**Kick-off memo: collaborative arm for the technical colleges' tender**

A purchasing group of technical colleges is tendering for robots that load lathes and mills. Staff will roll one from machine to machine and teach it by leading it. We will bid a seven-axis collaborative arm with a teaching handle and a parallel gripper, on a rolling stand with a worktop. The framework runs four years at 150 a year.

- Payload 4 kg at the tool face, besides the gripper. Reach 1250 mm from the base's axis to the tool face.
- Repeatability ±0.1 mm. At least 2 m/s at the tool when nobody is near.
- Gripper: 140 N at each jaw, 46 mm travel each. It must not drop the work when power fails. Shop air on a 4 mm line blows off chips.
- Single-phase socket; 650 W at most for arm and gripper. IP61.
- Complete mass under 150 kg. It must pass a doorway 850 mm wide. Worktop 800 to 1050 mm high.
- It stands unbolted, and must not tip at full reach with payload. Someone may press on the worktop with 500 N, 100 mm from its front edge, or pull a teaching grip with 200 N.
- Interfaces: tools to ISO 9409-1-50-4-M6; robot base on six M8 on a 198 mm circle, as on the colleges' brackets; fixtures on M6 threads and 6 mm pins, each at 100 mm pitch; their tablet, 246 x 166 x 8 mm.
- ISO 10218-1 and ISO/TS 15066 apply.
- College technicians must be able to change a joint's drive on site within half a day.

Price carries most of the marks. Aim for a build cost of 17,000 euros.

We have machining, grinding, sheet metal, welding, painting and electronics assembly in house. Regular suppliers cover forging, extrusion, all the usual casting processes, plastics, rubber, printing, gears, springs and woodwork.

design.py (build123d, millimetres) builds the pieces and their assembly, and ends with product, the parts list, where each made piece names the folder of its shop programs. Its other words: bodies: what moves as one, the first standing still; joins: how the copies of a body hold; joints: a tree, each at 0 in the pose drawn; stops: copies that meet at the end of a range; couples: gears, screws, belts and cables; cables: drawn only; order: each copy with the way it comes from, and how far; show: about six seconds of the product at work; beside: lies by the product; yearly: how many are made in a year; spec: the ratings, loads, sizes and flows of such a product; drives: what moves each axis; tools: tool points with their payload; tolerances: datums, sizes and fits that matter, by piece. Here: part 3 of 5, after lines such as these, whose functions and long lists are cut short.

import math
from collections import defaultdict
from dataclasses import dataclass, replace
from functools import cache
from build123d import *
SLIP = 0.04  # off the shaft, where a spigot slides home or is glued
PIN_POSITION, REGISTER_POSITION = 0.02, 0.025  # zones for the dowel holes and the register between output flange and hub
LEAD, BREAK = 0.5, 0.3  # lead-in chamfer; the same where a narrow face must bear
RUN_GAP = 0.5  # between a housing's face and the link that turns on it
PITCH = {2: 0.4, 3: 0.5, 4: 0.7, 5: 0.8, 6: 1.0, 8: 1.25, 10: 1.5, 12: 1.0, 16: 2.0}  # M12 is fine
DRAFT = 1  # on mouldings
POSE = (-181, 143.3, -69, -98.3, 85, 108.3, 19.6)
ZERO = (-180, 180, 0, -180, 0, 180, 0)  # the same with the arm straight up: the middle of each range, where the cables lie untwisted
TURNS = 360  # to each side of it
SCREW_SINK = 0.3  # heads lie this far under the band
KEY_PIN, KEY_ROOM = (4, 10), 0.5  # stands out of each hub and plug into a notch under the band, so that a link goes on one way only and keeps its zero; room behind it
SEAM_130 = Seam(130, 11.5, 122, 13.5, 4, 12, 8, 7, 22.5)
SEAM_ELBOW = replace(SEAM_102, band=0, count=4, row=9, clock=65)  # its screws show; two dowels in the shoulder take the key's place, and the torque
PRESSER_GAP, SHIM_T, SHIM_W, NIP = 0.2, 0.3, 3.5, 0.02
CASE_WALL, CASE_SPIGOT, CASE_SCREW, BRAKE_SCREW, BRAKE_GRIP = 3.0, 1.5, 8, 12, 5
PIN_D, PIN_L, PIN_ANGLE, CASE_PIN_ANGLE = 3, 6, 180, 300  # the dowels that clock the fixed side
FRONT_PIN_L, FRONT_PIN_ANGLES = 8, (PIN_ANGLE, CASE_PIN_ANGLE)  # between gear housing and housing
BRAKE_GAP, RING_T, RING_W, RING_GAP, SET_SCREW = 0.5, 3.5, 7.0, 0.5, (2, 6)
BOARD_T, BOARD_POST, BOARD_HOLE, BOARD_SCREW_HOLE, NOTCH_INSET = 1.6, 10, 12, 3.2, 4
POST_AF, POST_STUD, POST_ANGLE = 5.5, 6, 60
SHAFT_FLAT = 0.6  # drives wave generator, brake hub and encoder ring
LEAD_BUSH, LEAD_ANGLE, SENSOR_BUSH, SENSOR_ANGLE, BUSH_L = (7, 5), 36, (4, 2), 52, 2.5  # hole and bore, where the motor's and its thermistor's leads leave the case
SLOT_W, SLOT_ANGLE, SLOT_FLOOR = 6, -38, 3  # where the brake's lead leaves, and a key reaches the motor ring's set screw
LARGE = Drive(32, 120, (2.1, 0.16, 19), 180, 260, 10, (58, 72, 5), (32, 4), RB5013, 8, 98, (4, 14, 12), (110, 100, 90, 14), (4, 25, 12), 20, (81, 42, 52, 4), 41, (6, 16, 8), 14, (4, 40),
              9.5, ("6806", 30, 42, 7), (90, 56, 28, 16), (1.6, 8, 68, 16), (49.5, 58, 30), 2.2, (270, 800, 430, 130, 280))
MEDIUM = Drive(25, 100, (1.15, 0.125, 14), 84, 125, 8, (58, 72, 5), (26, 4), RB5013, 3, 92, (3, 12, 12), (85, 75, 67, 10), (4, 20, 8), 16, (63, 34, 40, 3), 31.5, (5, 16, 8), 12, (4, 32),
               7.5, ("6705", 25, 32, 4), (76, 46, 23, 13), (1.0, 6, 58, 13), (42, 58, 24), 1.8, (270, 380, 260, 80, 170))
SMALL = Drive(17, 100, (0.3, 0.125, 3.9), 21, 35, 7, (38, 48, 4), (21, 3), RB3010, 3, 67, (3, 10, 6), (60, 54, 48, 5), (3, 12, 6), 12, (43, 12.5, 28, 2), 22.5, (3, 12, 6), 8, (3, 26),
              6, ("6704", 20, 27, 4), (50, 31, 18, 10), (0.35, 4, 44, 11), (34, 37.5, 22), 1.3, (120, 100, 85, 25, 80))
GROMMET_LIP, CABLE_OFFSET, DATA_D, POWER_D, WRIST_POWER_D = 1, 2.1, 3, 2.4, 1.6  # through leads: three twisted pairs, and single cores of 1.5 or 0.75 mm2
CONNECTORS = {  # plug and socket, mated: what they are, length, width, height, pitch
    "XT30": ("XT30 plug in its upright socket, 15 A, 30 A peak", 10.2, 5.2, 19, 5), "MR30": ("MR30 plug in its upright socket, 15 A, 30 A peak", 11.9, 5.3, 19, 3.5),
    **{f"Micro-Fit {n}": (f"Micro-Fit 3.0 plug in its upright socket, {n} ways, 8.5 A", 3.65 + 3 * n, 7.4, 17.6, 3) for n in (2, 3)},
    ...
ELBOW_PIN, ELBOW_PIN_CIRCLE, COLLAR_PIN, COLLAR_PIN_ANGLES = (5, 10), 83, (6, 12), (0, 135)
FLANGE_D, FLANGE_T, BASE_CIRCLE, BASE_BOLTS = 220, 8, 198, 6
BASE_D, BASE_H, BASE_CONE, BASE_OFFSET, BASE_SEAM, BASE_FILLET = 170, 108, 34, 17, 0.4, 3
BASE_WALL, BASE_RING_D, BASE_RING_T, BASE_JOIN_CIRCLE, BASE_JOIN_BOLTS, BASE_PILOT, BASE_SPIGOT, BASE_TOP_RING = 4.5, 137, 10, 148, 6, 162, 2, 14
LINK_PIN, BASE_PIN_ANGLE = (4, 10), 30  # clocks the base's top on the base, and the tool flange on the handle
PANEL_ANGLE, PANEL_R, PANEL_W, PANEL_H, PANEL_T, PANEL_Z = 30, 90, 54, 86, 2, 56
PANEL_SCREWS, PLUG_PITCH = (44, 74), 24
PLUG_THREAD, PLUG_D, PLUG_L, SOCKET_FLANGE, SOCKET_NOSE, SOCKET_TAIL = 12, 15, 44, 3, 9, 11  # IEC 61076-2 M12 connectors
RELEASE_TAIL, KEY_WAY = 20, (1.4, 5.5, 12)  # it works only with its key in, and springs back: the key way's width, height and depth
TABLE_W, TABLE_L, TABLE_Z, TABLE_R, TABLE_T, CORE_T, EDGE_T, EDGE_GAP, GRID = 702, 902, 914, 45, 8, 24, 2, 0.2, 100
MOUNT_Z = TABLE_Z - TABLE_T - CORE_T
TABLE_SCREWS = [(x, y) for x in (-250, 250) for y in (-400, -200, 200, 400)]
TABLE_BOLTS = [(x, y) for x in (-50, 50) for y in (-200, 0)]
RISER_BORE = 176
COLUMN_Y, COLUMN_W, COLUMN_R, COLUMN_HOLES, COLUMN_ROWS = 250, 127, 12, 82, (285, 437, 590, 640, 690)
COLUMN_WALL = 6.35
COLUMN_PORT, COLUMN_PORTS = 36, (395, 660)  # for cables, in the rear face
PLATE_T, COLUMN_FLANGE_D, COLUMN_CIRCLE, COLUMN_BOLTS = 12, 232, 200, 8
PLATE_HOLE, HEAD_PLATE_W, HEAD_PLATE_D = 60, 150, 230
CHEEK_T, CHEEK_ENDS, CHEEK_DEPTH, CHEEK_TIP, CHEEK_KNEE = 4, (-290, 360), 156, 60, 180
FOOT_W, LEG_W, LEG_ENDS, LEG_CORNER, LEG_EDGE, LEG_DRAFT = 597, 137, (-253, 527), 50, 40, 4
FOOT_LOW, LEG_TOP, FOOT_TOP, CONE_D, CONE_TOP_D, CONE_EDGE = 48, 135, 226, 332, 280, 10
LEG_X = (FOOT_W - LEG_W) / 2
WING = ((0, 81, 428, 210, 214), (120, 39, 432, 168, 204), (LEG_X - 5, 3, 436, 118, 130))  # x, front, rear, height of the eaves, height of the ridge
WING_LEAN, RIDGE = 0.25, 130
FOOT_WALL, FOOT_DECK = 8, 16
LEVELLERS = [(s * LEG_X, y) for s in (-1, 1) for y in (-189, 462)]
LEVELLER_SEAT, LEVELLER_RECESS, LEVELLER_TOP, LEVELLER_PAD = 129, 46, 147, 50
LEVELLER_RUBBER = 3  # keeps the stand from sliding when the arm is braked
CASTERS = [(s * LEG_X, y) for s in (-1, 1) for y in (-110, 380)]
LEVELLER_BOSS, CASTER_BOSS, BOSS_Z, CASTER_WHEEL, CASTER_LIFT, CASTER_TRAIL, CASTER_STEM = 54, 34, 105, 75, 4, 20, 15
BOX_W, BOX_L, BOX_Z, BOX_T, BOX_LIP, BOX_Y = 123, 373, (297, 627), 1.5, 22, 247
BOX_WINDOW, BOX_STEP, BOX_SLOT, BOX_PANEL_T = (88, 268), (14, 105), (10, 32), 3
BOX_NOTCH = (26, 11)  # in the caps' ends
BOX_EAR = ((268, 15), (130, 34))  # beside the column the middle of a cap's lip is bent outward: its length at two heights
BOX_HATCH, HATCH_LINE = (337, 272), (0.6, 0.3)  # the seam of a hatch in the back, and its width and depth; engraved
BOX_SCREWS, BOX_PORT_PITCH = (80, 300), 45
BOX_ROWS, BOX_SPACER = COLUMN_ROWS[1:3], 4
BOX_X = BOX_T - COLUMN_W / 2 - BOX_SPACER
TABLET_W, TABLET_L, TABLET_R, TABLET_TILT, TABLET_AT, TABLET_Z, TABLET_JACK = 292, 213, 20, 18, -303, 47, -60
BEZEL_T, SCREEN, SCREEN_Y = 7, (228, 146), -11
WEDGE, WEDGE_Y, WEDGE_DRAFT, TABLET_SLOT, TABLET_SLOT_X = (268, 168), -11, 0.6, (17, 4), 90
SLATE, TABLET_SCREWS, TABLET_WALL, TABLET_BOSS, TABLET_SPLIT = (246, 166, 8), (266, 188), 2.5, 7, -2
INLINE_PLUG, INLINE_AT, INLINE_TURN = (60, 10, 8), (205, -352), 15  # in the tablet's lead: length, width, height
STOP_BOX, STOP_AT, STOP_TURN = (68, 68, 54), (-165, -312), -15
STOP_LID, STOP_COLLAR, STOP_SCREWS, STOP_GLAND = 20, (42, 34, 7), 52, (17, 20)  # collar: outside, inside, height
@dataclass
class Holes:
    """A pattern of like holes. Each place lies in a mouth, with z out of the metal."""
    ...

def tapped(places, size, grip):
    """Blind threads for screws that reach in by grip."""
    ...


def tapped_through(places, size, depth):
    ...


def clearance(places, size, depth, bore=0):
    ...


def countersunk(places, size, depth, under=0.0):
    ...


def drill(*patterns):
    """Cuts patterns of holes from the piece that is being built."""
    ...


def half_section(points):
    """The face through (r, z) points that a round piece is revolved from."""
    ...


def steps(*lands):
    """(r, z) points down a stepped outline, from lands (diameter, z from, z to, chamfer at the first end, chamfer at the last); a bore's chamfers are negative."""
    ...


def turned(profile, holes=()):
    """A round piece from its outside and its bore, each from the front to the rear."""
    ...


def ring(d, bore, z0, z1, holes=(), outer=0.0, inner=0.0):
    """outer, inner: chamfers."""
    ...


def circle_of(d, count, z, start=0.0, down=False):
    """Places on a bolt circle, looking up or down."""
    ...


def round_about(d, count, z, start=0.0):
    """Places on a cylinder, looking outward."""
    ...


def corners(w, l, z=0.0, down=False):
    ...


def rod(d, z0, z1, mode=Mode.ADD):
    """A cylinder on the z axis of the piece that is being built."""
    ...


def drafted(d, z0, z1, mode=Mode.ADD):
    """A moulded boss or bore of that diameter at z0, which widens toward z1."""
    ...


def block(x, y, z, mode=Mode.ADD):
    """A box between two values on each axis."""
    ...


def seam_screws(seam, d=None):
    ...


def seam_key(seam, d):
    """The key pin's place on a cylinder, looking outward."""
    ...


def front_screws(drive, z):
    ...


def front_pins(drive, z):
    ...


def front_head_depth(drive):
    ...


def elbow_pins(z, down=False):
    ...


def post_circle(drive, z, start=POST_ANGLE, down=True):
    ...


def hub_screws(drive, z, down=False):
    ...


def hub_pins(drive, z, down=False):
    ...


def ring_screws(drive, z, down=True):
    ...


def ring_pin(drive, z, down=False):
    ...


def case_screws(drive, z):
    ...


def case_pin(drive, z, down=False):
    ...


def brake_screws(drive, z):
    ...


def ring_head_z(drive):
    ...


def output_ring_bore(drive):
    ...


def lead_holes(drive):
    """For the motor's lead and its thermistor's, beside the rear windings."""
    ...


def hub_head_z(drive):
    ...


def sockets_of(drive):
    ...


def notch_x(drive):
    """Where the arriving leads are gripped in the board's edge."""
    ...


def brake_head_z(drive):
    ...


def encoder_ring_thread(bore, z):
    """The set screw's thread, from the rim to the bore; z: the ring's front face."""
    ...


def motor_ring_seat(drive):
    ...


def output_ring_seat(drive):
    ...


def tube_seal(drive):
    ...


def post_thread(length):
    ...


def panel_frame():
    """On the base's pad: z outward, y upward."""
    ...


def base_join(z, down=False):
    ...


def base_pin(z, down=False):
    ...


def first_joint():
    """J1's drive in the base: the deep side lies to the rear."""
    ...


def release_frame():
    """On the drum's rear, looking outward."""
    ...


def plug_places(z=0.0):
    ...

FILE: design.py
# ================================================================ stand
def foot_body(wall=0.0, top=FOOT_TOP):
    """Two legs, the cone under the column and the roof between them; with a wall, the room beneath."""
    low, (front, rear) = FOOT_LOW - bool(wall), LEG_ENDS
    with BuildPart() as leg:
        with BuildSketch(Plane.XY.offset(low)):
            with Locations((LEG_X, (front + rear) / 2)):
                RectangleRounded(LEG_W - 2 * wall, rear - front - 2 * wall, LEG_CORNER - wall)
        extrude(amount=LEG_TOP - wall - low, taper=LEG_DRAFT)
        fillet(leg.faces().sort_by(Axis.Z)[-1].edges(), LEG_EDGE - wall)
    with BuildPart() as roof:
        for x, front, rear, eaves, ridge in WING:
            lean, a, b = WING_LEAN * (eaves - wall - low), front + 1.1 * wall, rear - 1.1 * wall
            with BuildSketch(Plane.YZ.offset(x)):
                Polygon((a, low), (b, low), (b - lean, eaves - 1.1 * wall), (COLUMN_Y + RIDGE / 2, ridge - 1.2 * wall), (COLUMN_Y - RIDGE / 2, ridge - 1.2 * wall), (a + lean, eaves - 1.1 * wall), align=None)
        loft(ruled=True)
    with BuildPart() as cone:
        with Locations((0, COLUMN_Y, low)):
            Cone(CONE_D / 2 - wall, CONE_TOP_D / 2 - wall, top - low, align=(Align.CENTER, Align.CENTER, Align.MIN))
        fillet(cone.faces().sort_by(Axis.Z)[-1].edges(), CONE_EDGE)
    with BuildPart() as body:
        add([leg.part, roof.part])
        mirror(about=Plane.YZ)
        add(cone.part)
    return body.part


def foot_room(stock=0.0):
    """Beneath the foot, less the bosses for levellers and casters."""
    with BuildPart() as room:
        add(foot_body(FOOT_WALL, FOOT_TOP - FOOT_DECK))
        for places, d, low in ((LEVELLERS, LEVELLER_BOSS, BOSS_Z), (CASTERS, CASTER_BOSS, BOSS_Z - stock)):
            with Locations(*[(x, y, low) for x, y in places]):
                Cone(d / 2 - 0.05 * (BOSS_Z - low), d / 2 + 0.05 * (LEG_TOP - 4 - BOSS_Z), LEG_TOP - 4 - low, align=(Align.CENTER, Align.CENTER, Align.MIN), mode=Mode.SUBTRACT)
    return room.part


def column_bolts(z):
    return [Pos(0, COLUMN_Y) * p for p in circle_of(COLUMN_CIRCLE, COLUMN_BOLTS, z, 22.5)]


def foot_holes():
    return {"top": [tapped_through(column_bolts(FOOT_TOP), 8, FOOT_DECK), tapped_through([Pos(x, y, LEVELLER_SEAT) for x, y in LEVELLERS], 16, LEVELLER_SEAT - BOSS_Z)],
            "under": [tapped([Pos(x, y, BOSS_Z) * Rot(180, 0, 0) for x, y in CASTERS], 10, CASTER_STEM)]}


def make_foot():
    with BuildPart() as piece:
        add(foot_body())
        add(foot_room(), mode=Mode.SUBTRACT)
        with Locations(*LEVELLERS):
            rod(LEVELLER_RECESS, LEVELLER_SEAT, LEG_TOP + 1, Mode.SUBTRACT)
        drill(*foot_holes()["top"], *foot_holes()["under"])
    return piece.part


def make_levelling_foot():
    with BuildPart() as piece:
        revolve(half_section([(0, LEVELLER_RUBBER), (LEVELLER_PAD / 2, LEVELLER_RUBBER), (LEVELLER_PAD / 2, 7), (11, 14), (11, 24), (8, 24), (8, LEVELLER_TOP - 1), (7, LEVELLER_TOP), (0, LEVELLER_TOP)]), Axis.Z)
        with BuildSketch(Plane.XY.offset(LEVELLER_TOP)):
            RegularPolygon(4, 6, major_radius=False)
        extrude(amount=-8, mode=Mode.SUBTRACT)
    return piece.part


def make_foot_rubber():
    with BuildPart() as piece:
        rod(LEVELLER_PAD - 2, 0, LEVELLER_RUBBER)
    return piece.part


CASTER_AXLE = (CASTER_TRAIL, CASTER_LIFT + CASTER_WHEEL / 2)


def make_caster_fork():
    with BuildPart() as piece:
        rod(10, BOSS_Z, BOSS_Z + CASTER_STEM)
        rod(24, BOSS_Z - 6, BOSS_Z)
        rod(50, BOSS_Z - 20, BOSS_Z - 6)
        with BuildSketch(Plane.YZ.offset(14), Plane.YZ.offset(-17)):
            Polygon((-18, BOSS_Z - 18), (CASTER_AXLE[0] - 8, CASTER_AXLE[1] - 8), (CASTER_AXLE[0] + 10, CASTER_AXLE[1] - 8), (18, BOSS_Z - 18), align=None)
        extrude(amount=3)
        with Locations((0, *CASTER_AXLE)):
            Cylinder(4, 38, rotation=(0, 90, 0))
    return piece.part


def make_caster_wheel():
    with BuildPart() as piece:
        with Locations((0, *CASTER_AXLE)):
            Cylinder(CASTER_WHEEL / 2, 26, rotation=(0, 90, 0))
            fillet(piece.edges().filter_by(GeomType.CIRCLE), 5)
            Cylinder(4.05, 26, rotation=(0, 90, 0), mode=Mode.SUBTRACT)
    return piece.part


COLUMN_ENDS = (FOOT_TOP + PLATE_T, MOUNT_Z - PLATE_T)


def column_holes():
    return [tapped_through([Rot(0, 0, turn) * Pos(COLUMN_W / 2, s * COLUMN_HOLES / 2, z) * Rot(0, 90, 0) for turn in (0, 90, 180, 270) for z in COLUMN_ROWS for s in (-1, 1)], 6, COLUMN_WALL),
            Holes([round_about(COLUMN_W, 1, z, 90)[0] for z in COLUMN_PORTS], COLUMN_PORT, COLUMN_WALL)]


def make_column():
    with BuildPart() as piece:
        with BuildSketch(Plane.XY.offset(COLUMN_ENDS[0])):
            RectangleRounded(COLUMN_W, COLUMN_W, COLUMN_R)
            offset(amount=-COLUMN_WALL, mode=Mode.SUBTRACT)
        extrude(amount=COLUMN_ENDS[1] - COLUMN_ENDS[0])
        drill(*column_holes())
    return piece.part


def column_flange_holes():
    return [countersunk(circle_of(COLUMN_CIRCLE, COLUMN_BOLTS, PLATE_T, 22.5), 8, PLATE_T, 0.2)]


def make_column_flange():
    return ring(COLUMN_FLANGE_D, PLATE_HOLE, PLATE_T, 0, column_flange_holes())


def base_bolts(z):
    return [Pos(0, COLUMN_Y) * p for p in circle_of(BASE_CIRCLE, BASE_BOLTS, z)]


def at_points(points, z):
    return [Pos(x, y, z) for x, y in points]


def head_plate_outline():
    with BuildSketch() as outline:
        with Locations((0, sum(CHEEK_ENDS) / 2)):
            RectangleRounded(HEAD_PLATE_W, CHEEK_ENDS[1] - CHEEK_ENDS[0] + 30, 12)
        with Locations((0, COLUMN_Y)):
            Circle(HEAD_PLATE_D / 2)
            Circle(PLATE_HOLE / 2, mode=Mode.SUBTRACT)
    return outline.sketch


def head_plate_holes():
    return [tapped_through(base_bolts(PLATE_T), 8, PLATE_T), tapped_through(at_points(TABLE_BOLTS, PLATE_T), 6, PLATE_T)]


def make_head_plate():
    with BuildPart() as piece:
        extrude(head_plate_outline(), PLATE_T)
        drill(*head_plate_holes())
    return piece.part


def make_cheek():
    """x along the table, y up from the head plate's underside."""
    front, rear = CHEEK_ENDS
    with BuildPart() as piece:
        with BuildSketch() as side:
            Polygon((front, 0), (front, -CHEEK_TIP), (CHEEK_KNEE, -CHEEK_DEPTH), (rear, -CHEEK_DEPTH), (rear, 0), align=None)
            fillet(side.vertices().filter_by(lambda v: v.Y < -1), 25)
        extrude(amount=CHEEK_T)
    return piece.part


def table_outline(more=0.0):
    with BuildSketch() as outline:
        RectangleRounded(TABLE_W - 2 * EDGE_T + 2 * more, TABLE_L - 2 * EDGE_T + 2 * more, TABLE_R - EDGE_T + more)
    return outline.sketch


def table_grid(columns, rows):
    """Grid points that the base does not take."""
    points = [(GRID * (i - (columns - 1) / 2), GRID * (j - (rows - 1) / 2)) for i in range(columns) for j in range(rows)]
    return [p for p in points if math.dist(p, (0, COLUMN_Y)) > FLANGE_D / 2 + 10]


def table_holes():
    return [tapped_through(at_points(table_grid(6, 8), TABLE_T), 6, TABLE_T), Holes(at_points(table_grid(7, 9), TABLE_T), 6, TABLE_T, ream=True),
            Holes(at_points(TABLE_SCREWS, TABLE_T), 5.5, TABLE_T, sink=10.2), countersunk(at_points(TABLE_BOLTS, TABLE_T), 6, TABLE_T, 0.1), clearance(base_bolts(TABLE_T), 8, TABLE_T)]


def make_table_top():
    with BuildPart() as piece:
        extrude(table_outline(), TABLE_T)
        drill(*table_holes())
    return piece.part


def core_holes():
    return [Holes(at_points(TABLE_SCREWS, CORE_T), 3.5, CORE_T), Holes(at_points(TABLE_BOLTS, CORE_T), 7, CORE_T)]


def make_table_core():
    with BuildPart() as piece:
        extrude(table_outline(), CORE_T)
        with Locations((0, COLUMN_Y)):
            rod(FLANGE_D + 1, 0, CORE_T, Mode.SUBTRACT)
        drill(*core_holes())
    return piece.part


def riser_profile():
    return steps((FLANGE_D, CORE_T, 0, LEAD, LEAD)), steps((RISER_BORE, CORE_T, 0))


def riser_holes():
    return [clearance(circle_of(BASE_CIRCLE, BASE_BOLTS, CORE_T), 8, CORE_T)]


def make_riser():
    """Carries the base's bolts through the table's core"""
    return turned(riser_profile(), riser_holes())


def make_table_edging():
    """Half of the band round the table."""
    with BuildPart() as piece:
        extrude(table_outline(EDGE_T) - table_outline(), TABLE_T + CORE_T)
        split(bisect_by=Plane.XZ.offset(EDGE_GAP))
    return piece.part


# ================================================================ control box; its controller, mains cord, fuse, earth, safety relay, 48 V supply and brake chopper are left out
BOX_H = BOX_Z[1] - BOX_Z[0] - 4 * BOX_T  # wall and back, between the caps' bends
BOX_DEPTH = BOX_W - 3 * BOX_T - 0.3  # of the wall's front and rear
BOX_SCREW_Z = (BOX_Z[1] - BOX_Z[0] - BOX_LIP) / 2


def flange(length, height):
    """A sheet's edge along y, bent up at x = 0 with an inside radius of one thickness."""
    with BuildPart() as bend:
        with BuildSketch(Plane.XZ):
            with Locations((0, 2 * BOX_T)):
                Circle(2 * BOX_T)
                Circle(BOX_T, mode=Mode.SUBTRACT)
            Rectangle(2 * BOX_T, 2 * BOX_T, align=Align.MIN, mode=Mode.INTERSECT)
            with Locations((BOX_T, 2 * BOX_T)):
                Rectangle(BOX_T, height - 2 * BOX_T, align=Align.MIN)
        extrude(amount=length / 2, both=True)
    return bend.part


def cap_screw_places(z):
    """Two in each end and two toward the column, looking outward."""
    ends = [Location(Plane((a * BOX_SCREWS[0] / 2, b * BOX_L / 2, z), z_dir=(0, b, 0))) for b in (-1, 1) for a in (-1, 1)]
    return ends + [Location(Plane((BOX_W / 2, b * BOX_SCREWS[1] / 2, z), z_dir=(1, 0, 0))) for b in (-1, 1)]


def box_ear():
    """x along the cap, y out from its inner face."""
    (root, low), (tip, high) = BOX_EAR
    with BuildSketch() as ear:
        Polygon((-root / 2, 0), (root / 2, 0), (root / 2, low), (tip / 2, high), (-tip / 2, high), (-root / 2, low), align=None)
    return ear.sketch


def make_box_cap():
    w, l, (root, _), (_, high) = BOX_W - 4 * BOX_T, BOX_L - 4 * BOX_T, *BOX_EAR
    with BuildPart() as ear:
        add(flange(root, high))
        extrude(Plane.YZ * box_ear(), 2 * BOX_T, dir=(1, 0, 0), mode=Mode.INTERSECT)
    with BuildPart() as piece:
        block((-w / 2, w / 2), (-l / 2, l / 2), (0, BOX_T))
        for turn, (out, length) in enumerate(((w, l), (l, w)) * 2):
            add(flange(length, BOX_LIP).moved(Rot(0, 0, 90 * turn) * Pos(out / 2, 0)))
        block((-BOX_NOTCH[0] / 2, BOX_NOTCH[0] / 2), (-BOX_L, BOX_L), (BOX_LIP - BOX_NOTCH[1], BOX_LIP), Mode.SUBTRACT)
        block((w / 2, BOX_W), (-root / 2 - BOX_T, root / 2 + BOX_T), (0, BOX_LIP), Mode.SUBTRACT)
        add(ear.part.moved(Pos(w / 2, 0, BOX_T) * Rot(180, 0, 0)))
        drill(clearance(cap_screw_places(BOX_LIP / 2), 3, BOX_T))
    return piece.part


def box_window():
    """On the front: x toward the column, y up."""
    (w, h), (step, rise) = BOX_WINDOW, BOX_STEP
    with BuildSketch() as window:
        Polygon((-w / 2, -h / 2), (w / 2 - step, -h / 2), (w / 2 - step, rise - h / 2), (w / 2, rise + step - h / 2), (w / 2, h / 2), (-w / 2, h / 2), align=None)
        fillet(window.vertices(), 3)
        with Locations((w / 2 - 2, rise / 2 - h / 2 + 10)):
            RectangleRounded(*BOX_SLOT, 2)
    return window.sketch


def box_ports():
    """On the wall's rear, from the lowest up, looking outward."""
    return [Location(Plane((BOX_L / 2 - BOX_T, (k - 2) * BOX_PORT_PITCH, BOX_W / 2), z_dir=(1, 0, 0))) for k in range(5)]


def box_wall_holes():
    pilots = [Location(Plane((s * (BOX_L / 2 - BOX_T), b * BOX_SCREW_Z, BOX_W / 2 - BOX_T + a * BOX_SCREWS[0] / 2), z_dir=(s, 0, 0))) for s in (-1, 1) for a in (-1, 1) for b in (-1, 1)]
    return [Holes(pilots, 2.2, BOX_T), Holes(box_ports(), PLUG_THREAD + 0.3, BOX_T)]


def make_box_wall():
    """Outer side, front and rear: z toward the column, x to the rear, y up."""
    l = BOX_L - 6 * BOX_T
    with BuildPart() as piece:
        block((-l / 2, l / 2), (-BOX_H / 2, BOX_H / 2), (0, BOX_T))
        for turn in (0, 180):
            add(flange(BOX_H, BOX_DEPTH).moved(Rot(0, 0, turn) * Pos(l / 2, 0)))
        extrude(Plane((-BOX_L / 2, 0, BOX_W / 2 - BOX_T), (0, 0, 1), (-1, 0, 0)) * box_window(), 3 * BOX_T, dir=(1, 0, 0), mode=Mode.SUBTRACT)
        drill(*box_wall_holes())
    return piece.part


def box_mounts(z):
    """In the back: z toward the column, x to the rear, y up."""
    return [Pos(COLUMN_Y - BOX_Y + s * COLUMN_HOLES / 2, row - sum(BOX_Z) / 2, z) for row in BOX_ROWS for s in (-1, 1)]


def make_box_back():
    with BuildPart() as piece:
        with BuildSketch():
            RectangleRounded(BOX_L - 4 * BOX_T, BOX_H, 2)
        extrude(amount=BOX_T)
        with BuildSketch(Plane.XY.offset(BOX_T)):
            Rectangle(*(size + HATCH_LINE[0] for size in BOX_HATCH))
            Rectangle(*(size - HATCH_LINE[0] for size in BOX_HATCH), mode=Mode.SUBTRACT)
        extrude(amount=-HATCH_LINE[1], mode=Mode.SUBTRACT)
        drill(Holes(corners(BOX_SCREWS[1], 2 * BOX_SCREW_Z, BOX_T), 2.2, BOX_T), clearance(box_mounts(BOX_T), 6, BOX_T))
    return piece.part


def make_box_panel():
    with BuildPart() as piece:
        with BuildSketch():
            RectangleRounded(BOX_WINDOW[0] + 18, BOX_WINDOW[1] + 14, 4)
        extrude(amount=BOX_PANEL_T)
    return piece.part


# ================================================================ tablet and stop button
def tablet_frame():
    """On the case's rim."""
    return Pos(0, 0, TABLET_Z) * Rot(TABLET_TILT, 0, 0)


def tablet_screws(z, down=True):
    return corners(*TABLET_SCREWS, z, down)


def table_plane():
    """The table's top, seen from the case's rim."""
    return Plane(tablet_frame().inverse())


TABLET_UNDER = -SLATE[2] - TABLET_WALL


def tablet_wedge(wall=0.0):
    """The foot under the tray; with a wall, the room in it."""
    with BuildPart() as wedge:
        with BuildSketch(Plane.XY.offset(TABLET_UNDER)):
            with Locations((0, WEDGE_Y)):
                RectangleRounded(WEDGE[0] - 2 * wall, WEDGE[1] - 2 * wall, TABLET_R - wall)
        extrude(amount=-2 * TABLET_Z, taper=-WEDGE_DRAFT if wall else WEDGE_DRAFT)
    return wedge.part


def make_tablet_case():
    """A tray with a ledge on which the tablet lies, on a hollow wedge."""
    ledge = -SLATE[2]
    with BuildPart() as piece:
        with BuildSketch():
            RectangleRounded(TABLET_W, TABLET_L, TABLET_R)
        extrude(amount=TABLET_UNDER, taper=-DRAFT)
        add(tablet_wedge())
        add(tablet_wedge(TABLET_WALL + 0.7), mode=Mode.SUBTRACT)
        split(bisect_by=table_plane())
        with BuildSketch():
            RectangleRounded(TABLET_W - 2 * TABLET_WALL, TABLET_L - 2 * TABLET_WALL, TABLET_R - TABLET_WALL)
        extrude(amount=ledge, taper=DRAFT, mode=Mode.SUBTRACT)
        with BuildSketch(Plane.XY.offset(ledge)):
            with Locations((0, SCREEN_Y)):
                RectangleRounded(SLATE[0] + 4.8, SLATE[1] + 4.8, 10)
                RectangleRounded(SLATE[0] + 0.8, SLATE[1] + 0.8, 8, mode=Mode.SUBTRACT)
        extrude(amount=1.4)
        with BuildSketch(Plane.XY.offset(ledge)):
            with Locations((0, SCREEN_Y)):
                RectangleRounded(SLATE[0] - 30, SLATE[1] - 30, 8)
        extrude(amount=-TABLET_WALL, mode=Mode.SUBTRACT)
        with Locations(*tablet_screws(0, down=False)):
            drafted(TABLET_BOSS, TABLET_SPLIT, ledge)
            rod(3.5, 0, ledge - TABLET_WALL, Mode.SUBTRACT)
        with BuildSketch():
            with Locations((TABLET_W / 2, TABLET_JACK)):
                Rectangle(4 * TABLET_WALL, SLATE[2])
        extrude(amount=ledge + 1, taper=DRAFT, mode=Mode.SUBTRACT)
        with BuildSketch():
            with Locations((TABLET_SLOT_X, -TABLET_L / 2)):
                Rectangle(TABLET_SLOT[0], 4 * TABLET_WALL)
        extrude(amount=-TABLET_SLOT[1], taper=DRAFT, mode=Mode.SUBTRACT)
    return piece.part


def bezel_body(wall=0.0):
    with BuildPart() as body:
        with BuildSketch():
            RectangleRounded(TABLET_W - 2 * wall, TABLET_L - 2 * wall, TABLET_R - wall)
        extrude(amount=BEZEL_T - wall)
        fillet(body.faces().sort_by(Axis.Z)[-1].edges(), BEZEL_T - 1 - wall)
        with BuildSketch():
            with Locations((0, SCREEN_Y)):
                RectangleRounded(SCREEN[0] + 2 * wall, SCREEN[1] + 2 * wall, 4 + wall)
        extrude(amount=BEZEL_T, taper=-30, mode=Mode.SUBTRACT)
    return body.part


def make_tablet_bezel():
    with BuildPart() as piece:
        add(bezel_body())
        add(bezel_body(TABLET_WALL), mode=Mode.SUBTRACT)
        with Locations(*tablet_screws(0, down=False)):
            drafted(TABLET_BOSS, TABLET_SPLIT, BEZEL_T - 1)
            rod(2.3, TABLET_SPLIT, BEZEL_T - 1, Mode.SUBTRACT)
    return piece.part


def make_tablet():
    with BuildPart() as piece:
        with BuildSketch():
            RectangleRounded(*SLATE[:2], 8)
        extrude(amount=-SLATE[2])
    return piece.part


def make_inline_plug():
    """Both halves, mated, along x."""
    length, width, height = INLINE_PLUG
    with BuildPart() as piece:
        with BuildSketch(Plane.YZ):
            with Locations((0, height / 2)):
                RectangleRounded(width, height, 3)
        extrude(amount=length)
        chamfer(piece.faces().filter_by(Axis.X).edges(), 1)
    return piece.part


def stop_gland():
    """On the base's left side, looking outward."""
    return Pos(-STOP_BOX[0] / 2, 0, -(STOP_BOX[2] + STOP_LID) / 2) * Rot(0, -90, 0)


def make_stop_box():
    with BuildPart() as piece:
        with BuildSketch(Plane.XY.offset(-STOP_LID)):
            RectangleRounded(*STOP_BOX[:2], 6)
        extrude(amount=STOP_LID - STOP_BOX[2])
        with Locations(stop_gland()):
            rod(STOP_GLAND[0], 0, STOP_GLAND[1] - 6)
            rod(STOP_GLAND[0] - 5, 0, STOP_GLAND[1])
    return piece.part


def make_stop_lid():
    outside, inside, height = STOP_COLLAR
    with BuildPart() as piece:
        with BuildSketch():
            RectangleRounded(*STOP_BOX[:2], 6)
        extrude(amount=-STOP_LID)
        fillet(piece.faces().sort_by(Axis.Z)[-1].edges(), 2)
        with BuildSketch():
            RectangleRounded(outside, outside, 3)
            RectangleRounded(inside, inside, 2, mode=Mode.SUBTRACT)
        extrude(amount=height)
        rod(22.1, -12, 0, Mode.SUBTRACT)
        with Locations(*corners(STOP_SCREWS, STOP_SCREWS)):
            rod(7.5, -5, 0, Mode.SUBTRACT)
    return piece.part


def make_stop_insert():
    """The dark plate under the mushroom."""
    with BuildPart() as piece:
        with BuildSketch():
            RectangleRounded(STOP_COLLAR[1] - 0.2, STOP_COLLAR[1] - 0.2, 2)
            Circle(14.1, mode=Mode.SUBTRACT)
        extrude(amount=STOP_COLLAR[2] - 2)
    return piece.part


def make_stop_screw():
    """The head of a captive lid screw."""
    with BuildPart() as piece:
        rod(7, -5, -2)
        block((-3.5, 3.5), (-0.5, 0.5), (-3, -2), Mode.SUBTRACT)
    return piece.part


def make_stop_button():
    with BuildPart() as piece:
        rod(40, 14, 28)
        fillet(piece.faces().sort_by(Axis.Z)[-1].edges(), 6)
        rod(28, 0, 14)
        rod(22, -12, 0)
    return piece.part


# ================================================================ where each copy lies, what holds it, and the order of assembly
PLACES, BODIES, PIECES, TOLERANCES = defaultdict(list), defaultdict(list), {}, {}
JOINS, JOINTS, COUPLES, DRIVES, STOPS, CABLES, ORDER = [], [], [], [], [], [], []
UP, DOWN = (0, 0, 1), (0, 0, -1)
WHITE, GREY, ALLOY = "#eef0f3 paint", "#55585a plastic", {"material": "alloy steel 42CrMo4"}
LINKS = ("stand", "shoulder", "arm housing", "upper arm", "forearm housing", "forearm", "wrist", "hand")
AXES = ("base", "shoulder", "arm roll", "elbow", "forearm roll", "wrist bend", "tool roll")
SIZES = (LARGE, LARGE, MEDIUM, MEDIUM, SMALL, SMALL, SMALL)
SPEEDS = (120, 120, 120, 180, 180, 180, 180)


def point(frame, *xyz):
    return [round(v, 4) for v in (frame * Pos(*(xyz or (0, 0, 0)))).position]


def way(frame, direction=UP):
    return [round(v, 7) for v in (frame * Pos(*direction)).position - frame.position]


def made(name, material, finish, **more):
    PIECES[name] = {"folder": name.lower().replace(" ", "_"), "material": material, "finish": finish, **more}
    return name


def bought(name, what, finish=None, **more):
    PIECES[name] = {"bought": what, **({"finish": finish} if finish else {}), **more}
    return name


def thread(d, start, end, male=False, pitch=None):
    return {"male": male, "d": d, "pitch": pitch or PITCH[d], "from": list(start), "to": list(end)}


def place(piece, body, *frames):
    """Adds copies of a piece to a body, and gives their names."""
    names = [f"{piece}-{len(PLACES[piece]) + k + 1}" for k in range(len(frames))]
    PLACES[piece] += frames
    BODIES[body] += names
    return names


def put(order, names, frame=None, direction=UP, travel=0):
    order.append({"put": list(names), **({"from": way(frame, direction), "travel": travel} if travel else {})})
    return names[0]


def fit(order, piece, body, frame, direction=UP, travel=0):
    return put(order, place(piece, body, frame), frame, direction, travel)


def screw(order, body, standard, d, length, frames, travel=0, finish=None):
    """Screws in their places; those that go in the same way share a step. In the arm they take thread locker, and those of gear and hub are of class 12.9."""
    size = f"M{d}x{length}" if standard.startswith("ISO") else f"{d}x{length}"
    kind = {"ISO4762": "Cap", "ISO10642": "Countersunk", "ISO7380": "Button", "ISO4026": "Set", "WOOD": "Wood", "TAPPING": "Tapping"}[standard]
    names = place(bought(f"{kind} screw {size}", f"{standard} {size}", finish), body, *frames)
    by_way = defaultdict(list)
    for name, frame in zip(names, frames):
        by_way[tuple(round(v, 3) for v in way(frame))].append((name, frame))
    for together in by_way.values():
        put(order, [name for name, _ in together], together[0][1], UP, travel or length + 10)
    return names


def screw_from_side(body, standard, d, length, frames, centre, lift, finish=None):
    """Screws on a circle with something above them: each comes in level, and is then lowered."""
    for name, frame in zip(screw([], body, standard, d, length, frames, finish=finish), frames):
        x, y, _ = point(centre.inverse() * frame)
        ORDER.append({"put": [name], "path": [way(frame, (0, 0, lift)), way(centre, (3 * x, 3 * y, 0))]})


def posts(order, body, length, frames):
    piece = bought(f"Post M3x{length}", f"hexagon spacer M3 x {length}, male-female", "zinc steel", material="mild steel S235",
                   threads=[thread(3, (0, 0, 0), (0, 0, -POST_STUD), True), thread(3, (0, 0, length), (0, 0, length - post_thread(length)))])
    put(order, place(piece, body, *frames), frames[0], UP, 40)


def group(name):
    order = []
    ORDER.append({"group": name, "steps": order})
    return order


def on(frame, places, dz=0.0):
    return [frame * p * Pos(0, 0, dz) for p in places]


def dowels(order, body, d, length, frames, tight_in, finish=None):
    """Pins whose outer ends lie in these places, pressed into a piece. Where the hole runs through, they are set in retaining compound."""
    pins = place(bought(f"Dowel {d}x{length}", f"ISO2338 {d}x{length}", finish), body, *(at * Pos(0, 0, -length) for at in frames))
    JOINS.extend([pin, tight_in, "press"] for pin in pins)
    return put(order, pins, frames[0], UP, 20)


def ball_bearing(order, bearing, inner_body, outer_body, frame, direction):
    name, bore, d, w = bearing
    what = f"ball bearing {name}-2RS, {bore} x {d} x {w}"
    rings = [place(bought(f"Bearing {name} {part}", what, "steel", material="bearing steel 100Cr6"), body, frame)[0] for part, body in (("inner", inner_body), ("outer", outer_body))]
    put(order, rings, frame, direction, 50)
    return rings


def connectors(order, body, board, frame, sockets):
    """Sockets with their plugs; frame: on the board's face, z into the board."""
    names = []
    for kind, x, y, turn in sockets:
        piece = bought(f"Connector {kind}", CONNECTORS[kind][0], "#e8c512 plastic" if "30" in kind else "black plastic" if "Micro" in kind else "#e6e0cc plastic", material="PA6")
        names += place(piece, body, frame * Pos(x, y) * Rot(0, 0, turn) * Rot(180, 0, 0))
    put(order, names, frame, DOWN, 10)
    JOINS.extend([name, board, "solder"] for name in names)


def output_frame(k, at):
    return at * Rot(0, 0, POSE[k])


def off_zero(k):
    """How far joint k stands from the middle of its range."""
    return round(POSE[k] - ZERO[k], 1)


def power_d(k):
    """Of the cores that arrive at board k; the handle's is the eighth."""
    return WRIST_POWER_D if k >= len(SIZES) or SIZES[k] is SMALL else POWER_D


def board_frame(drive, at):
    return at * Pos(0, 0, drive.z_board) * Rot(180, 0, 0)


def gear_set(drive):
    return f"strain wave gear set size {drive.size}, {drive.ratio}:1, cup type, high torque, generator's bore ground to K5"


def servo_motor(drive):
    return "frameless servo motor {} mm, 48 V, {} Nm, {} Nm/A, with thermistor".format(drive.stator[0], *drive.motor[:2])


def lip_seal(bore, d, w):
    return bought(f"Lip seal {bore}", f"shaft seal G {bore} x {d} x {w}", "black rubber", material="rubber NBR")


def key_pin(order, body, seam, at, tight_in):
    dowels(order, body, *KEY_PIN, on(at, seam_key(seam, seam.seat), -SCREW_SINK), tight_in)


def true_to_register(piece, drive, side):
    """Output flange and hub meet on a face, a register and two dowels, which all go in at once. side: 1 if the piece lies in front of that face, -1 behind it."""
    face, register = [0, drive.tube_bore / 2 + 1, 0], [drive.roller[1] / 2, 0, drive.z_roller / 2]
    holes = [{"at": point(p), "size": "H7", "position": PIN_POSITION} for p in hub_pins(drive, side * drive.hub_pin[0] / 2)]
    TOLERANCES[piece] = {"general": "ISO 2768-mK", "datums": [face, register], "features": [{"at": register, "position": REGISTER_POSITION}, *holes]}
    return piece


def build_output(k, drive, at):
    """The cup is centred on the output flange by the cable tube, and screwed down. Then its dowel holes are reamed to H7 through the flange's, and washed out.

    The two pins, which go on into the hub, are pressed in last, with retaining compound; cup and flange stay a pair.
    """
    order, body, out, (d, length) = group(f"{AXES[k]} output"), LINKS[k + 1], output_frame(k, at), drive.hub_pin
    flange_name = fit(order, true_to_register(made(f"Output flange {drive.size}", "aluminium 7075-T6", "aluminium"), drive, -1), body, out)
    tube = fit(order, made(f"Cable tube {drive.size}", "steel C45", "blackened steel"), body, at, DOWN, 20)
    cup = fit(order, bought(f"Flexspline {drive.size}", gear_set(drive), "steel", **ALLOY), body, out, DOWN, 130)
    screw(order, body, "ISO4762", drive.hub_screws[0], drive.cup_screw, on(out, hub_screws(drive, drive.z_cup - drive.cup[3], down=True)), 60)
    pin = bought(f"Hardened dowel {d}x{length}", f"hardened dowel ISO 8734, {d} m6 x {length}", "steel", material="bearing steel 100Cr6")
    pins = place(pin, body, *on(out, hub_pins(drive, drive.z_cup - drive.cup[3])))
    put(order, pins, at, UP, 40)
    JOINS.extend([name, flange_name, "press"] for name in [tube, *pins])
    return flange_name, cup


def build_ring(k, drive, at):
    """The dowel is tight in the circular spline, and stands out of both its faces."""
    order = group(f"{AXES[k]} ring")
    spline = fit(order, bought(f"Circular spline {drive.size}", gear_set(drive), "steel", grams=round(0.5 * drive.grams[1]), **ALLOY), LINKS[k], at)
    dowels(order, LINKS[k], PIN_D, drive.ring_pin, on(at, ring_pin(drive, (drive.z_ring + drive.z_web - drive.ring_pin) / 2, down=True)), spline)


def build_rotor(k, drive, at):
    """Only the rings that turn are tight; the front bearing is bonded in its plate and the rear one floats. The wave generator is pressed on the front journal, and driven by its flat.

    The seal in its face runs on the cable tube, and keeps the gear's grease out of the hollow shaft, and so off brake, encoder and board.
    """
    order, rotor, turned_at = group(f"{AXES[k]} rotor"), f"{AXES[k]} rotor", at * Rot(0, 0, SLOT_ANGLE)
    shaft = fit(order, made(f"Rotor shaft {drive.size}", "steel C45", "blackened steel"), rotor, turned_at)
    magnets = fit(order, bought(f"Rotor {drive.stator[0]}", servo_motor(drive), "blackened steel", grams=drive.grams[3], **ALLOY), rotor, at, DOWN, 70)
    rear = ball_bearing(order, drive.bearing, rotor, LINKS[k], at * Pos(0, 0, drive.z_rear - drive.bearing[3]), DOWN)
    front = ball_bearing(order, drive.bearing, rotor, LINKS[k], at * Pos(0, 0, drive.z_motor), UP)
    plate = fit(order, made(f"Bearing plate {drive.size}", "aluminium 6061-T6", "aluminium"), LINKS[k], at, UP, 40)
    wave = fit(order, bought(f"Wave generator {drive.size}", gear_set(drive), "steel", grams=round(0.35 * drive.grams[1]), **ALLOY), rotor, turned_at, UP, 30)
    seal = fit(order, lip_seal(*tube_seal(drive)), rotor, at * Pos(0, 0, drive.z_ring), UP, 15)
    JOINS.extend([[magnets, shaft, "glue"], [front[1], plate, "glue"], [seal, wave, "press"], *([name, shaft, "press"] for name in (rear[0], front[0], wave))])
    return magnets, plate, wave


def build_case(k, drive, at):
    order, body = group(f"{AXES[k]} motor"), LINKS[k]
    case = fit(order, made(f"Drive case {drive.size}", "aluminium 6061-T6", "aluminium"), body, at)
    stator = fit(order, bought(f"Stator {drive.stator[0]}", servo_motor(drive), "copper", material="copper", grams=drive.grams[2]), body, at, UP, 40)
    JOINS.append([stator, case, "glue"])
    for name, (hole, bore), holes in zip(("Lead bush", "Sensor bush"), (LEAD_BUSH, SENSOR_BUSH), lead_holes(drive)):
        bush = bought(name, f"rubber sleeve {bore} x {BUSH_L}, for a {hole} hole", "black rubber", material="rubber EPDM")
        JOINS.append([fit(order, bush, body, on(at, holes.places, -0.3)[0], UP, 10), case, "press"])
    return stator

def build_board(k, drive, at):
    order, body, face = group(f"{AXES[k]} board"), LINKS[k], at * Pos(0, 0, drive.z_parts)
    board = fit(order, made(f"Servo board {drive.size}", "FR4", "#1d6b3a plastic"), body, board_frame(drive, at))
    connectors(order, body, board, face, sockets_of(drive).values())
    for x, d in ((0, power_d(k + 1)), (notch_x(drive), power_d(k)))[:1 + bool(k)]:
        grommet = bought("Board grommet" if d == POWER_D else "Wrist grommet", f"split rubber grommet for a {BOARD_HOLE} hole, ways of {d}, {d} and {DATA_D}", "black rubber", material="rubber EPDM")
        JOINS.append([fit(order, grommet, body, face * Pos(x, 0), DOWN, 30), board, "snap"])


def encoder_ring_on(order, name, what, body, frame, seat, shaft_r, drive):
    """Against its shoulder, and held by a set screw, so that it comes off again."""
    (bore, z), (size, length) = seat, SET_SCREW
    fit(order, bought(name, what, "dark grey plastic", grams=drive.size // 2, threads=[thread(size, *encoder_ring_thread(bore, z))], **ALLOY), body, frame, DOWN, 20)
    screw(order, body, "ISO4026", size, length, on(frame, round_about(2 * (shaft_r + length), 1, z - RING_T / 2)), drive.case_d / 2)


def build_drive(k, drive, at, cap_post=0):
    """Joint k's drive, whole in itself, so that it is run on the bench before it is housed. Brake, encoder and gear come off again with their screws."""
    axis, fixed, output, size, rotor = AXES[k], LINKS[k], LINKS[k + 1], drive.size, f"{AXES[k]} rotor"
    (flange_name, cup), (magnets, plate, wave), stator, turned_at = build_output(k, drive, at), build_rotor(k, drive, at), build_case(k, drive, at), at * Rot(0, 0, SLOT_ANGLE)
    build_ring(k, drive, at)
    build_board(k, drive, at)
    order = group(f"{axis} drive")
    housing = fit(order, made(f"Gear housing {size}", "aluminium 6061-T6", "aluminium"), fixed, at)
    what = "crossed roller bearing {}, {} x {} x {}, sealed".format(*drive.roller[:4])
    rings = [place(bought(f"Roller {part} {drive.roller[0]}", what, "steel", material="bearing steel 100Cr6", grams=round(share * drive.grams[0])), body, at * Pos(0, 0, drive.z_roller))[0]
             for part, share, body in (("inner", 0.4, output), ("outer", 0.6, fixed))]
    put(order, rings, at, UP, 20)
    JOINS.extend([[rings[0], flange_name, "press"], [rings[1], housing, "press"]])
    dowels(order, fixed, PIN_D, FRONT_PIN_L, on(at, front_pins(drive, drive.z_front + FRONT_PIN_L / 2)), housing)

    # The round cup goes into the circular spline first; then the wave generator is turned into it by the rotor, which no brake holds yet.
    # A fitting sleeve on the cable tube's end leads the seal's lip over its shoulder
    put(order, [f"@{axis} output"], at, DOWN, 90)
    put(order, [f"@{axis} ring"], at, DOWN, 110)
    put(order, [f"@{axis} rotor"], at, DOWN, 110)
    screw(order, fixed, "ISO4762", *drive.ring_screws[:2], on(at, ring_screws(drive, ring_head_z(drive))), 100)
    dowels(order, fixed, PIN_D, PIN_L, on(at, case_pin(drive, drive.z_case - PIN_L / 2, down=True)), plate)
    put(order, [f"@{axis} motor"], at, DOWN, 90)
    screw(order, fixed, "ISO4762", 3, CASE_SCREW, on(at, case_screws(drive, drive.z_case - CASE_WALL)), 80)

    what = "spring-applied brake {} Nm, 48 V {} W, hollow".format(*drive.brake[:2])
    put(order, [place(bought(f"{name} {size}", what, "blackened steel", grams=round(share * drive.grams[4]), **ALLOY), body, frame)[0]
                for name, share, body, frame in (("Brake", 0.85, fixed, at), ("Brake disc", 0.15, rotor, turned_at))], at, DOWN, 45)
    screw(order, fixed, "ISO4762", 3, BRAKE_SCREW, on(at, brake_screws(drive, brake_head_z(drive))), 45)
    what = f"two-ring magnetic encoder, 19 bit absolute, opposed heads, counts turns without power, bores {drive.shaft_d} and {output_ring_bore(drive):g}"
    encoder_ring_on(order, f"Motor ring {size}", what, rotor, turned_at, motor_ring_seat(drive), (drive.shaft_d / 2 - SHAFT_FLAT), drive)
    fit(order, bought(f"Encoder reader {size}", what, "#1d6b3a plastic", material="FR4", grams=size), fixed, at, DOWN, 30)
    screw(order, fixed, "ISO7380", 3, 6, on(at, post_circle(drive, drive.z_reader - BOARD_T, 0)))
    encoder_ring_on(order, f"Output ring {size}", what, output, output_frame(k, at), output_ring_seat(drive), output_ring_bore(drive) / 2 - SLIP / 4, drive)
    posts(order, fixed, BOARD_POST, on(at, post_circle(drive, drive.z_reader)))
    put(order, [f"@{axis} board"], at, DOWN, 20)
    top = on(at, post_circle(drive, drive.z_parts))
    if cap_post:
        posts(order, fixed, cap_post, [top[0], top[2]])
    screw(order, fixed, "ISO7380", 3, 6, top[1:2] if cap_post else top)

    JOINTS.extend([{"name": axis, "type": "hinge", "on": fixed, "moves": output, "at": point(at), "axis": way(at), "range": [side * TURNS - off_zero(k) for side in (-1, 1)]},
                   {"name": rotor, "type": "hinge", "on": fixed, "moves": rotor, "at": point(at, 0, 0, drive.z_motor), "axis": way(at)}])
    COUPLES.append({"follows": rotor, "drive": axis, "ratio": -drive.ratio, "between": [wave, cup], "unit": True})
    DRIVES.append({"joint": axis, "by": [stator, magnets], "rated": drive.rated, "peak": drive.peak, "speed": SPEEDS[k], "brake": True})


def hub_name(drive, seam):
    return "Elbow hub" if seam is SEAM_ELBOW else f"Output hub {drive.size} x {seam.bore}"


def house_drive(order, k, drive, seam, at, housing):
    """The drive goes in from the back, onto its pilot and dowels, and is screwed from the front, crosswise in three steps; shim, seal and hub follow. These screws and dowels lie outside the seal, so they are set in sealant."""
    order.append({"put": [f"@{AXES[k]} drive"], "path": [way(at, move) for move in (((0, 0, -260),) if k else ((0, 0, -15), (6, 0, 0), (0, 0, -260)))]})
    screw(order, LINKS[k], "ISO4762", *drive.front_screws[:2], on(at, front_screws(drive, -front_head_depth(drive))))
    body, out, bore = LINKS[k + 1], output_frame(k, at), drive.roller[1]
    shim = bought(f"Shim {bore}", f"steel shim {bore} x {bore + 2 * SHIM_W:g} x {SHIM_T}, picked from a set of 0.20 to 0.50 in steps of 0.01", "steel", material="spring steel")
    fit(order, shim, body, at * Pos(0, 0, drive.z_roller), UP, 20)
    JOINS.append([fit(order, lip_seal(*drive.seal), LINKS[k], at, UP, 20), housing, "press"])
    hub = fit(order, true_to_register(made(hub_name(drive, seam), "aluminium 7075-T6", "black anodised aluminium"), drive, 1), body, out, UP, 30)
    screw(order, body, "ISO4762", *drive.hub_screws[:2], on(out, hub_screws(drive, hub_head_z(drive))), 40)
    if seam is SEAM_ELBOW:
        dowels(order, body, *ELBOW_PIN, on(out, elbow_pins(seam.depth + ELBOW_PIN[1] / 2)), hub)
    else:
        key_pin(order, body, seam, out, hub)


def close_seam(body, seam, at, link):
    """Radial screws, and the band over them with its slit to one side."""
    screw(ORDER, body, "ISO10642", seam.screw, seam.length, on(at, seam_screws(seam), -SCREW_SINK))
    band = place(made(f"Band {round(seam.d)}", "stainless spring steel 301", "#8d877d stainless steel", flexible=True), body, at * Pos(0, 0, RUN_GAP) * Rot(0, 0, 180))[0]
    ORDER.append({"put": [band], "in_place": "opened"})
    JOINS.append([band, link, "clamp"])


def sockets(order, frames, wall):
    bought("Panel socket", "M12 panel socket, 63 V 16 A", "nickel", material="brass C360", grams=18,
           threads=[thread(PLUG_THREAD, (0, 0, 0), (0, 0, -SOCKET_TAIL), True, 1), thread(PLUG_THREAD, (0, 0, SOCKET_FLANGE), (0, 0, SOCKET_FLANGE + SOCKET_NOSE), True, 1)])
    put(order, place("Panel socket", "stand", *frames), frames[0], UP, 20)
    put(order, place(bought("Socket nut", "ISO4035 M12x1"), "stand", *(at * Pos(0, 0, -wall) * Rot(180, 0, 0) for at in frames)), frames[0], DOWN, 20)


def plugs(frames):
    bought("Cable plug", "M12 cable plug, moulded on", "black plastic", material="TPU", grams=20, threads=[thread(PLUG_THREAD, (0, 0, 0), (0, 0, SOCKET_NOSE + 1), False, 1)])
    put(ORDER, place("Cable plug", "stand", *(at * Pos(0, 0, SOCKET_FLANGE) for at in frames)), frames[0], UP, 20)


BOX_MIDDLE = Pos(BOX_X - BOX_W / 2, BOX_Y, sum(BOX_Z) / 2)
BOX_WALL = BOX_MIDDLE * Location(Plane.YZ) * Pos(0, 0, BOX_T - BOX_W / 2)


def build_stand():
    world, column, steel = Location(), Pos(0, COLUMN_Y), "mild steel S235"
    order = group("foot")
    fit(order, made("Foot", "cast iron", WHITE), "stand", world)
    caster = f"swivel caster {CASTER_WHEEL} mm, M10 stem, 80 kg"
    bought("Caster fork", caster, "zinc steel", material=steel, grams=240, threads=[thread(10, (0, 0, BOSS_Z), (0, 0, BOSS_Z + CASTER_STEM), True)])
    bought("Caster wheel", caster, "dark grey plastic", material="PA6", grams=110)
    for x, y in CASTERS:
        at = Pos(x, y) * Rot(0, 0, 180 * (y > 0))
        put(order, place("Caster fork", "stand", at) + place("Caster wheel", "stand", at), world, DOWN, 90)
    leveller = "levelling foot M16 x 125, pad 50, with non-slip rubber sole"
    bought("Levelling foot", leveller, "zinc steel", material=steel, threads=[thread(16, (0, 0, 24), (0, 0, LEVELLER_TOP), True)])
    bought("Foot rubber", leveller, "black rubber", material="rubber NBR")
    for at in at_points(LEVELLERS, 0):
        put(order, place("Levelling foot", "stand", at) + place("Foot rubber", "stand", at), world, DOWN, 150)
    put(order, place(bought("Lock nut M16", "ISO4032 M16"), "stand", *at_points(LEVELLERS, LEVELLER_SEAT)), world, UP, 30)

    order = group("column")
    tube = fit(order, made("Column", steel, WHITE), "stand", column)
    low = fit(order, made("Column flange", steel, WHITE), "stand", column * Pos(0, 0, FOOT_TOP), DOWN, 20)
    head = fit(order, made("Head plate", steel, WHITE), "stand", Pos(0, 0, COLUMN_ENDS[1]), UP, 20)
    JOINS.extend([[low, tube, "weld"], [head, tube, "weld"]])  # MAG fillet welds
    for x, side in ((COLUMN_W / 2, UP), (-COLUMN_W / 2 - CHEEK_T, DOWN)):
        cheek = fit(order, made("Cheek", steel, WHITE), "stand", Location(Plane.YZ.offset(x)) * Pos(0, COLUMN_ENDS[1]), side, 80)
        JOINS.extend([[cheek, tube, "weld"], [cheek, head, "weld"]])

    order = group("table")
    core = fit(order, made("Table core", "plywood", "light grey paint"), "stand", Pos(0, 0, MOUNT_Z))
    fit(order, made("Riser", "aluminium 6061-T6", "aluminium"), "stand", column * Pos(0, 0, MOUNT_Z), UP, 30)
    fit(order, made("Table top", "aluminium 6061-T6", "light grey anodised aluminium"), "stand", Pos(0, 0, TABLE_Z - TABLE_T), UP, 20)
    screw(order, "stand", "WOOD", 5, 30, at_points(TABLE_SCREWS, TABLE_Z - 0.1))
    for turn in (0, 180):
        JOINS.append([fit(order, made("Table edging", "ABS", "black plastic"), "stand", Pos(0, 0, MOUNT_Z) * Rot(0, 0, turn), UP, 40), core, "glue"])

    put(ORDER, ["@foot"])
    put(ORDER, ["@column"], world, UP, 50)
    screw_from_side("stand", "ISO10642", 8, 25, column_bolts(FOOT_TOP + PLATE_T - 0.2), column, 35)

    middle, side = BOX_MIDDLE, BOX_MIDDLE * Location(Plane.YZ)
    back = side * Pos(0, 0, BOX_W / 2 - 2 * BOX_T)
    put(ORDER, place(bought("Box spacer", f"plain spacer 6.4 x 14 x {BOX_SPACER}", "zinc steel", material=steel), "stand", *on(back, box_mounts(BOX_T))), side, DOWN, 20)
    fit(ORDER, made("Box back", "steel DC01", WHITE), "stand", back, DOWN, 30)
    screw(ORDER, "stand", "ISO4762", 6, 12, [p * Rot(180, 0, 0) for p in on(back, box_mounts(0))])
    order = group("box wall")
    wall = fit(order, made("Box wall", "steel DC01", WHITE), "stand", BOX_WALL)
    sockets(order, on(BOX_WALL, box_ports()), BOX_T)
    panel = middle * Pos(0, 2 * BOX_T + BOX_PANEL_T - BOX_L / 2, 0) * Location(Plane.XZ)
    JOINS.append([fit(order, made("Box panel", "acrylic", "#1f5a22 plastic"), "stand", panel, DOWN, 20), wall, "glue"])
    put(ORDER, ["@box wall"], side, DOWN, 130)
    for turn in (0, 180):
        at = middle * Rot(turn, 0, 0) * Pos(0, 0, (BOX_Z[0] - BOX_Z[1]) / 2)
        fit(ORDER, made("Box cap", "steel DC01", WHITE), "stand", at, DOWN, BOX_LIP + 3)
        screw(ORDER, "stand", "TAPPING", 2.9, 6.5, on(at, cap_screw_places(BOX_LIP / 2)))
    plugs(on(BOX_WALL, box_ports()))

    put(ORDER, ["@table"], world, UP, 30)
    screw(ORDER, "stand", "ISO10642", 6, 40, at_points(TABLE_BOLTS, TABLE_Z - 0.1))


def build_base():
    base = Pos(0, COLUMN_Y, TABLE_Z)
    at, panel = base * first_joint(), base * panel_frame()
    build_drive(0, LARGE, at)
    order = group("connector panel")
    fit(order, made("Connector panel", "aluminium 5052-H32", "black paint"), "stand", panel)
    sockets(order, on(panel, plug_places(PANEL_T)), PANEL_T)
    order = group("base")
    top = fit(order, made("Base top", "aluminium A356", WHITE), "stand", base)
    house_drive(order, 0, LARGE, SEAM_130, at, top)
    release = bought("Release button", "sealed key switch M12, spring return, key comes out only when off, 48 V 0.1 A", "black plastic", material="zinc", grams=14, threads=[thread(PLUG_THREAD, (0, 0, 0), (0, 0, -RELEASE_TAIL), True)])
    fit(order, release, "stand", base * release_frame(), UP, 25)
    dowels(order, "stand", *LINK_PIN, on(base, base_pin(BASE_H - BASE_SPIGOT - LINK_PIN[1] / 2, down=True)), top)
    fit(order, made("Base", "aluminium A356", WHITE), "stand", base, DOWN, 60)
    screw(order, "stand", "ISO4762", 5, 16, on(base, base_join(BASE_H - BASE_RING_T + 1, down=True)), 120)
    put(order, ["@connector panel"], panel, UP, 30)
    screw(order, "stand", "ISO7380", 3, 8, on(panel, corners(*PANEL_SCREWS, PANEL_T)))
    put(ORDER, ["@base"], base, UP, 30)
    screw(ORDER, "stand", "ISO10642", 8, 50, base_bolts(TABLE_Z + FLANGE_T - 0.2))
    plugs(on(panel, plug_places(PANEL_T)))
    return at
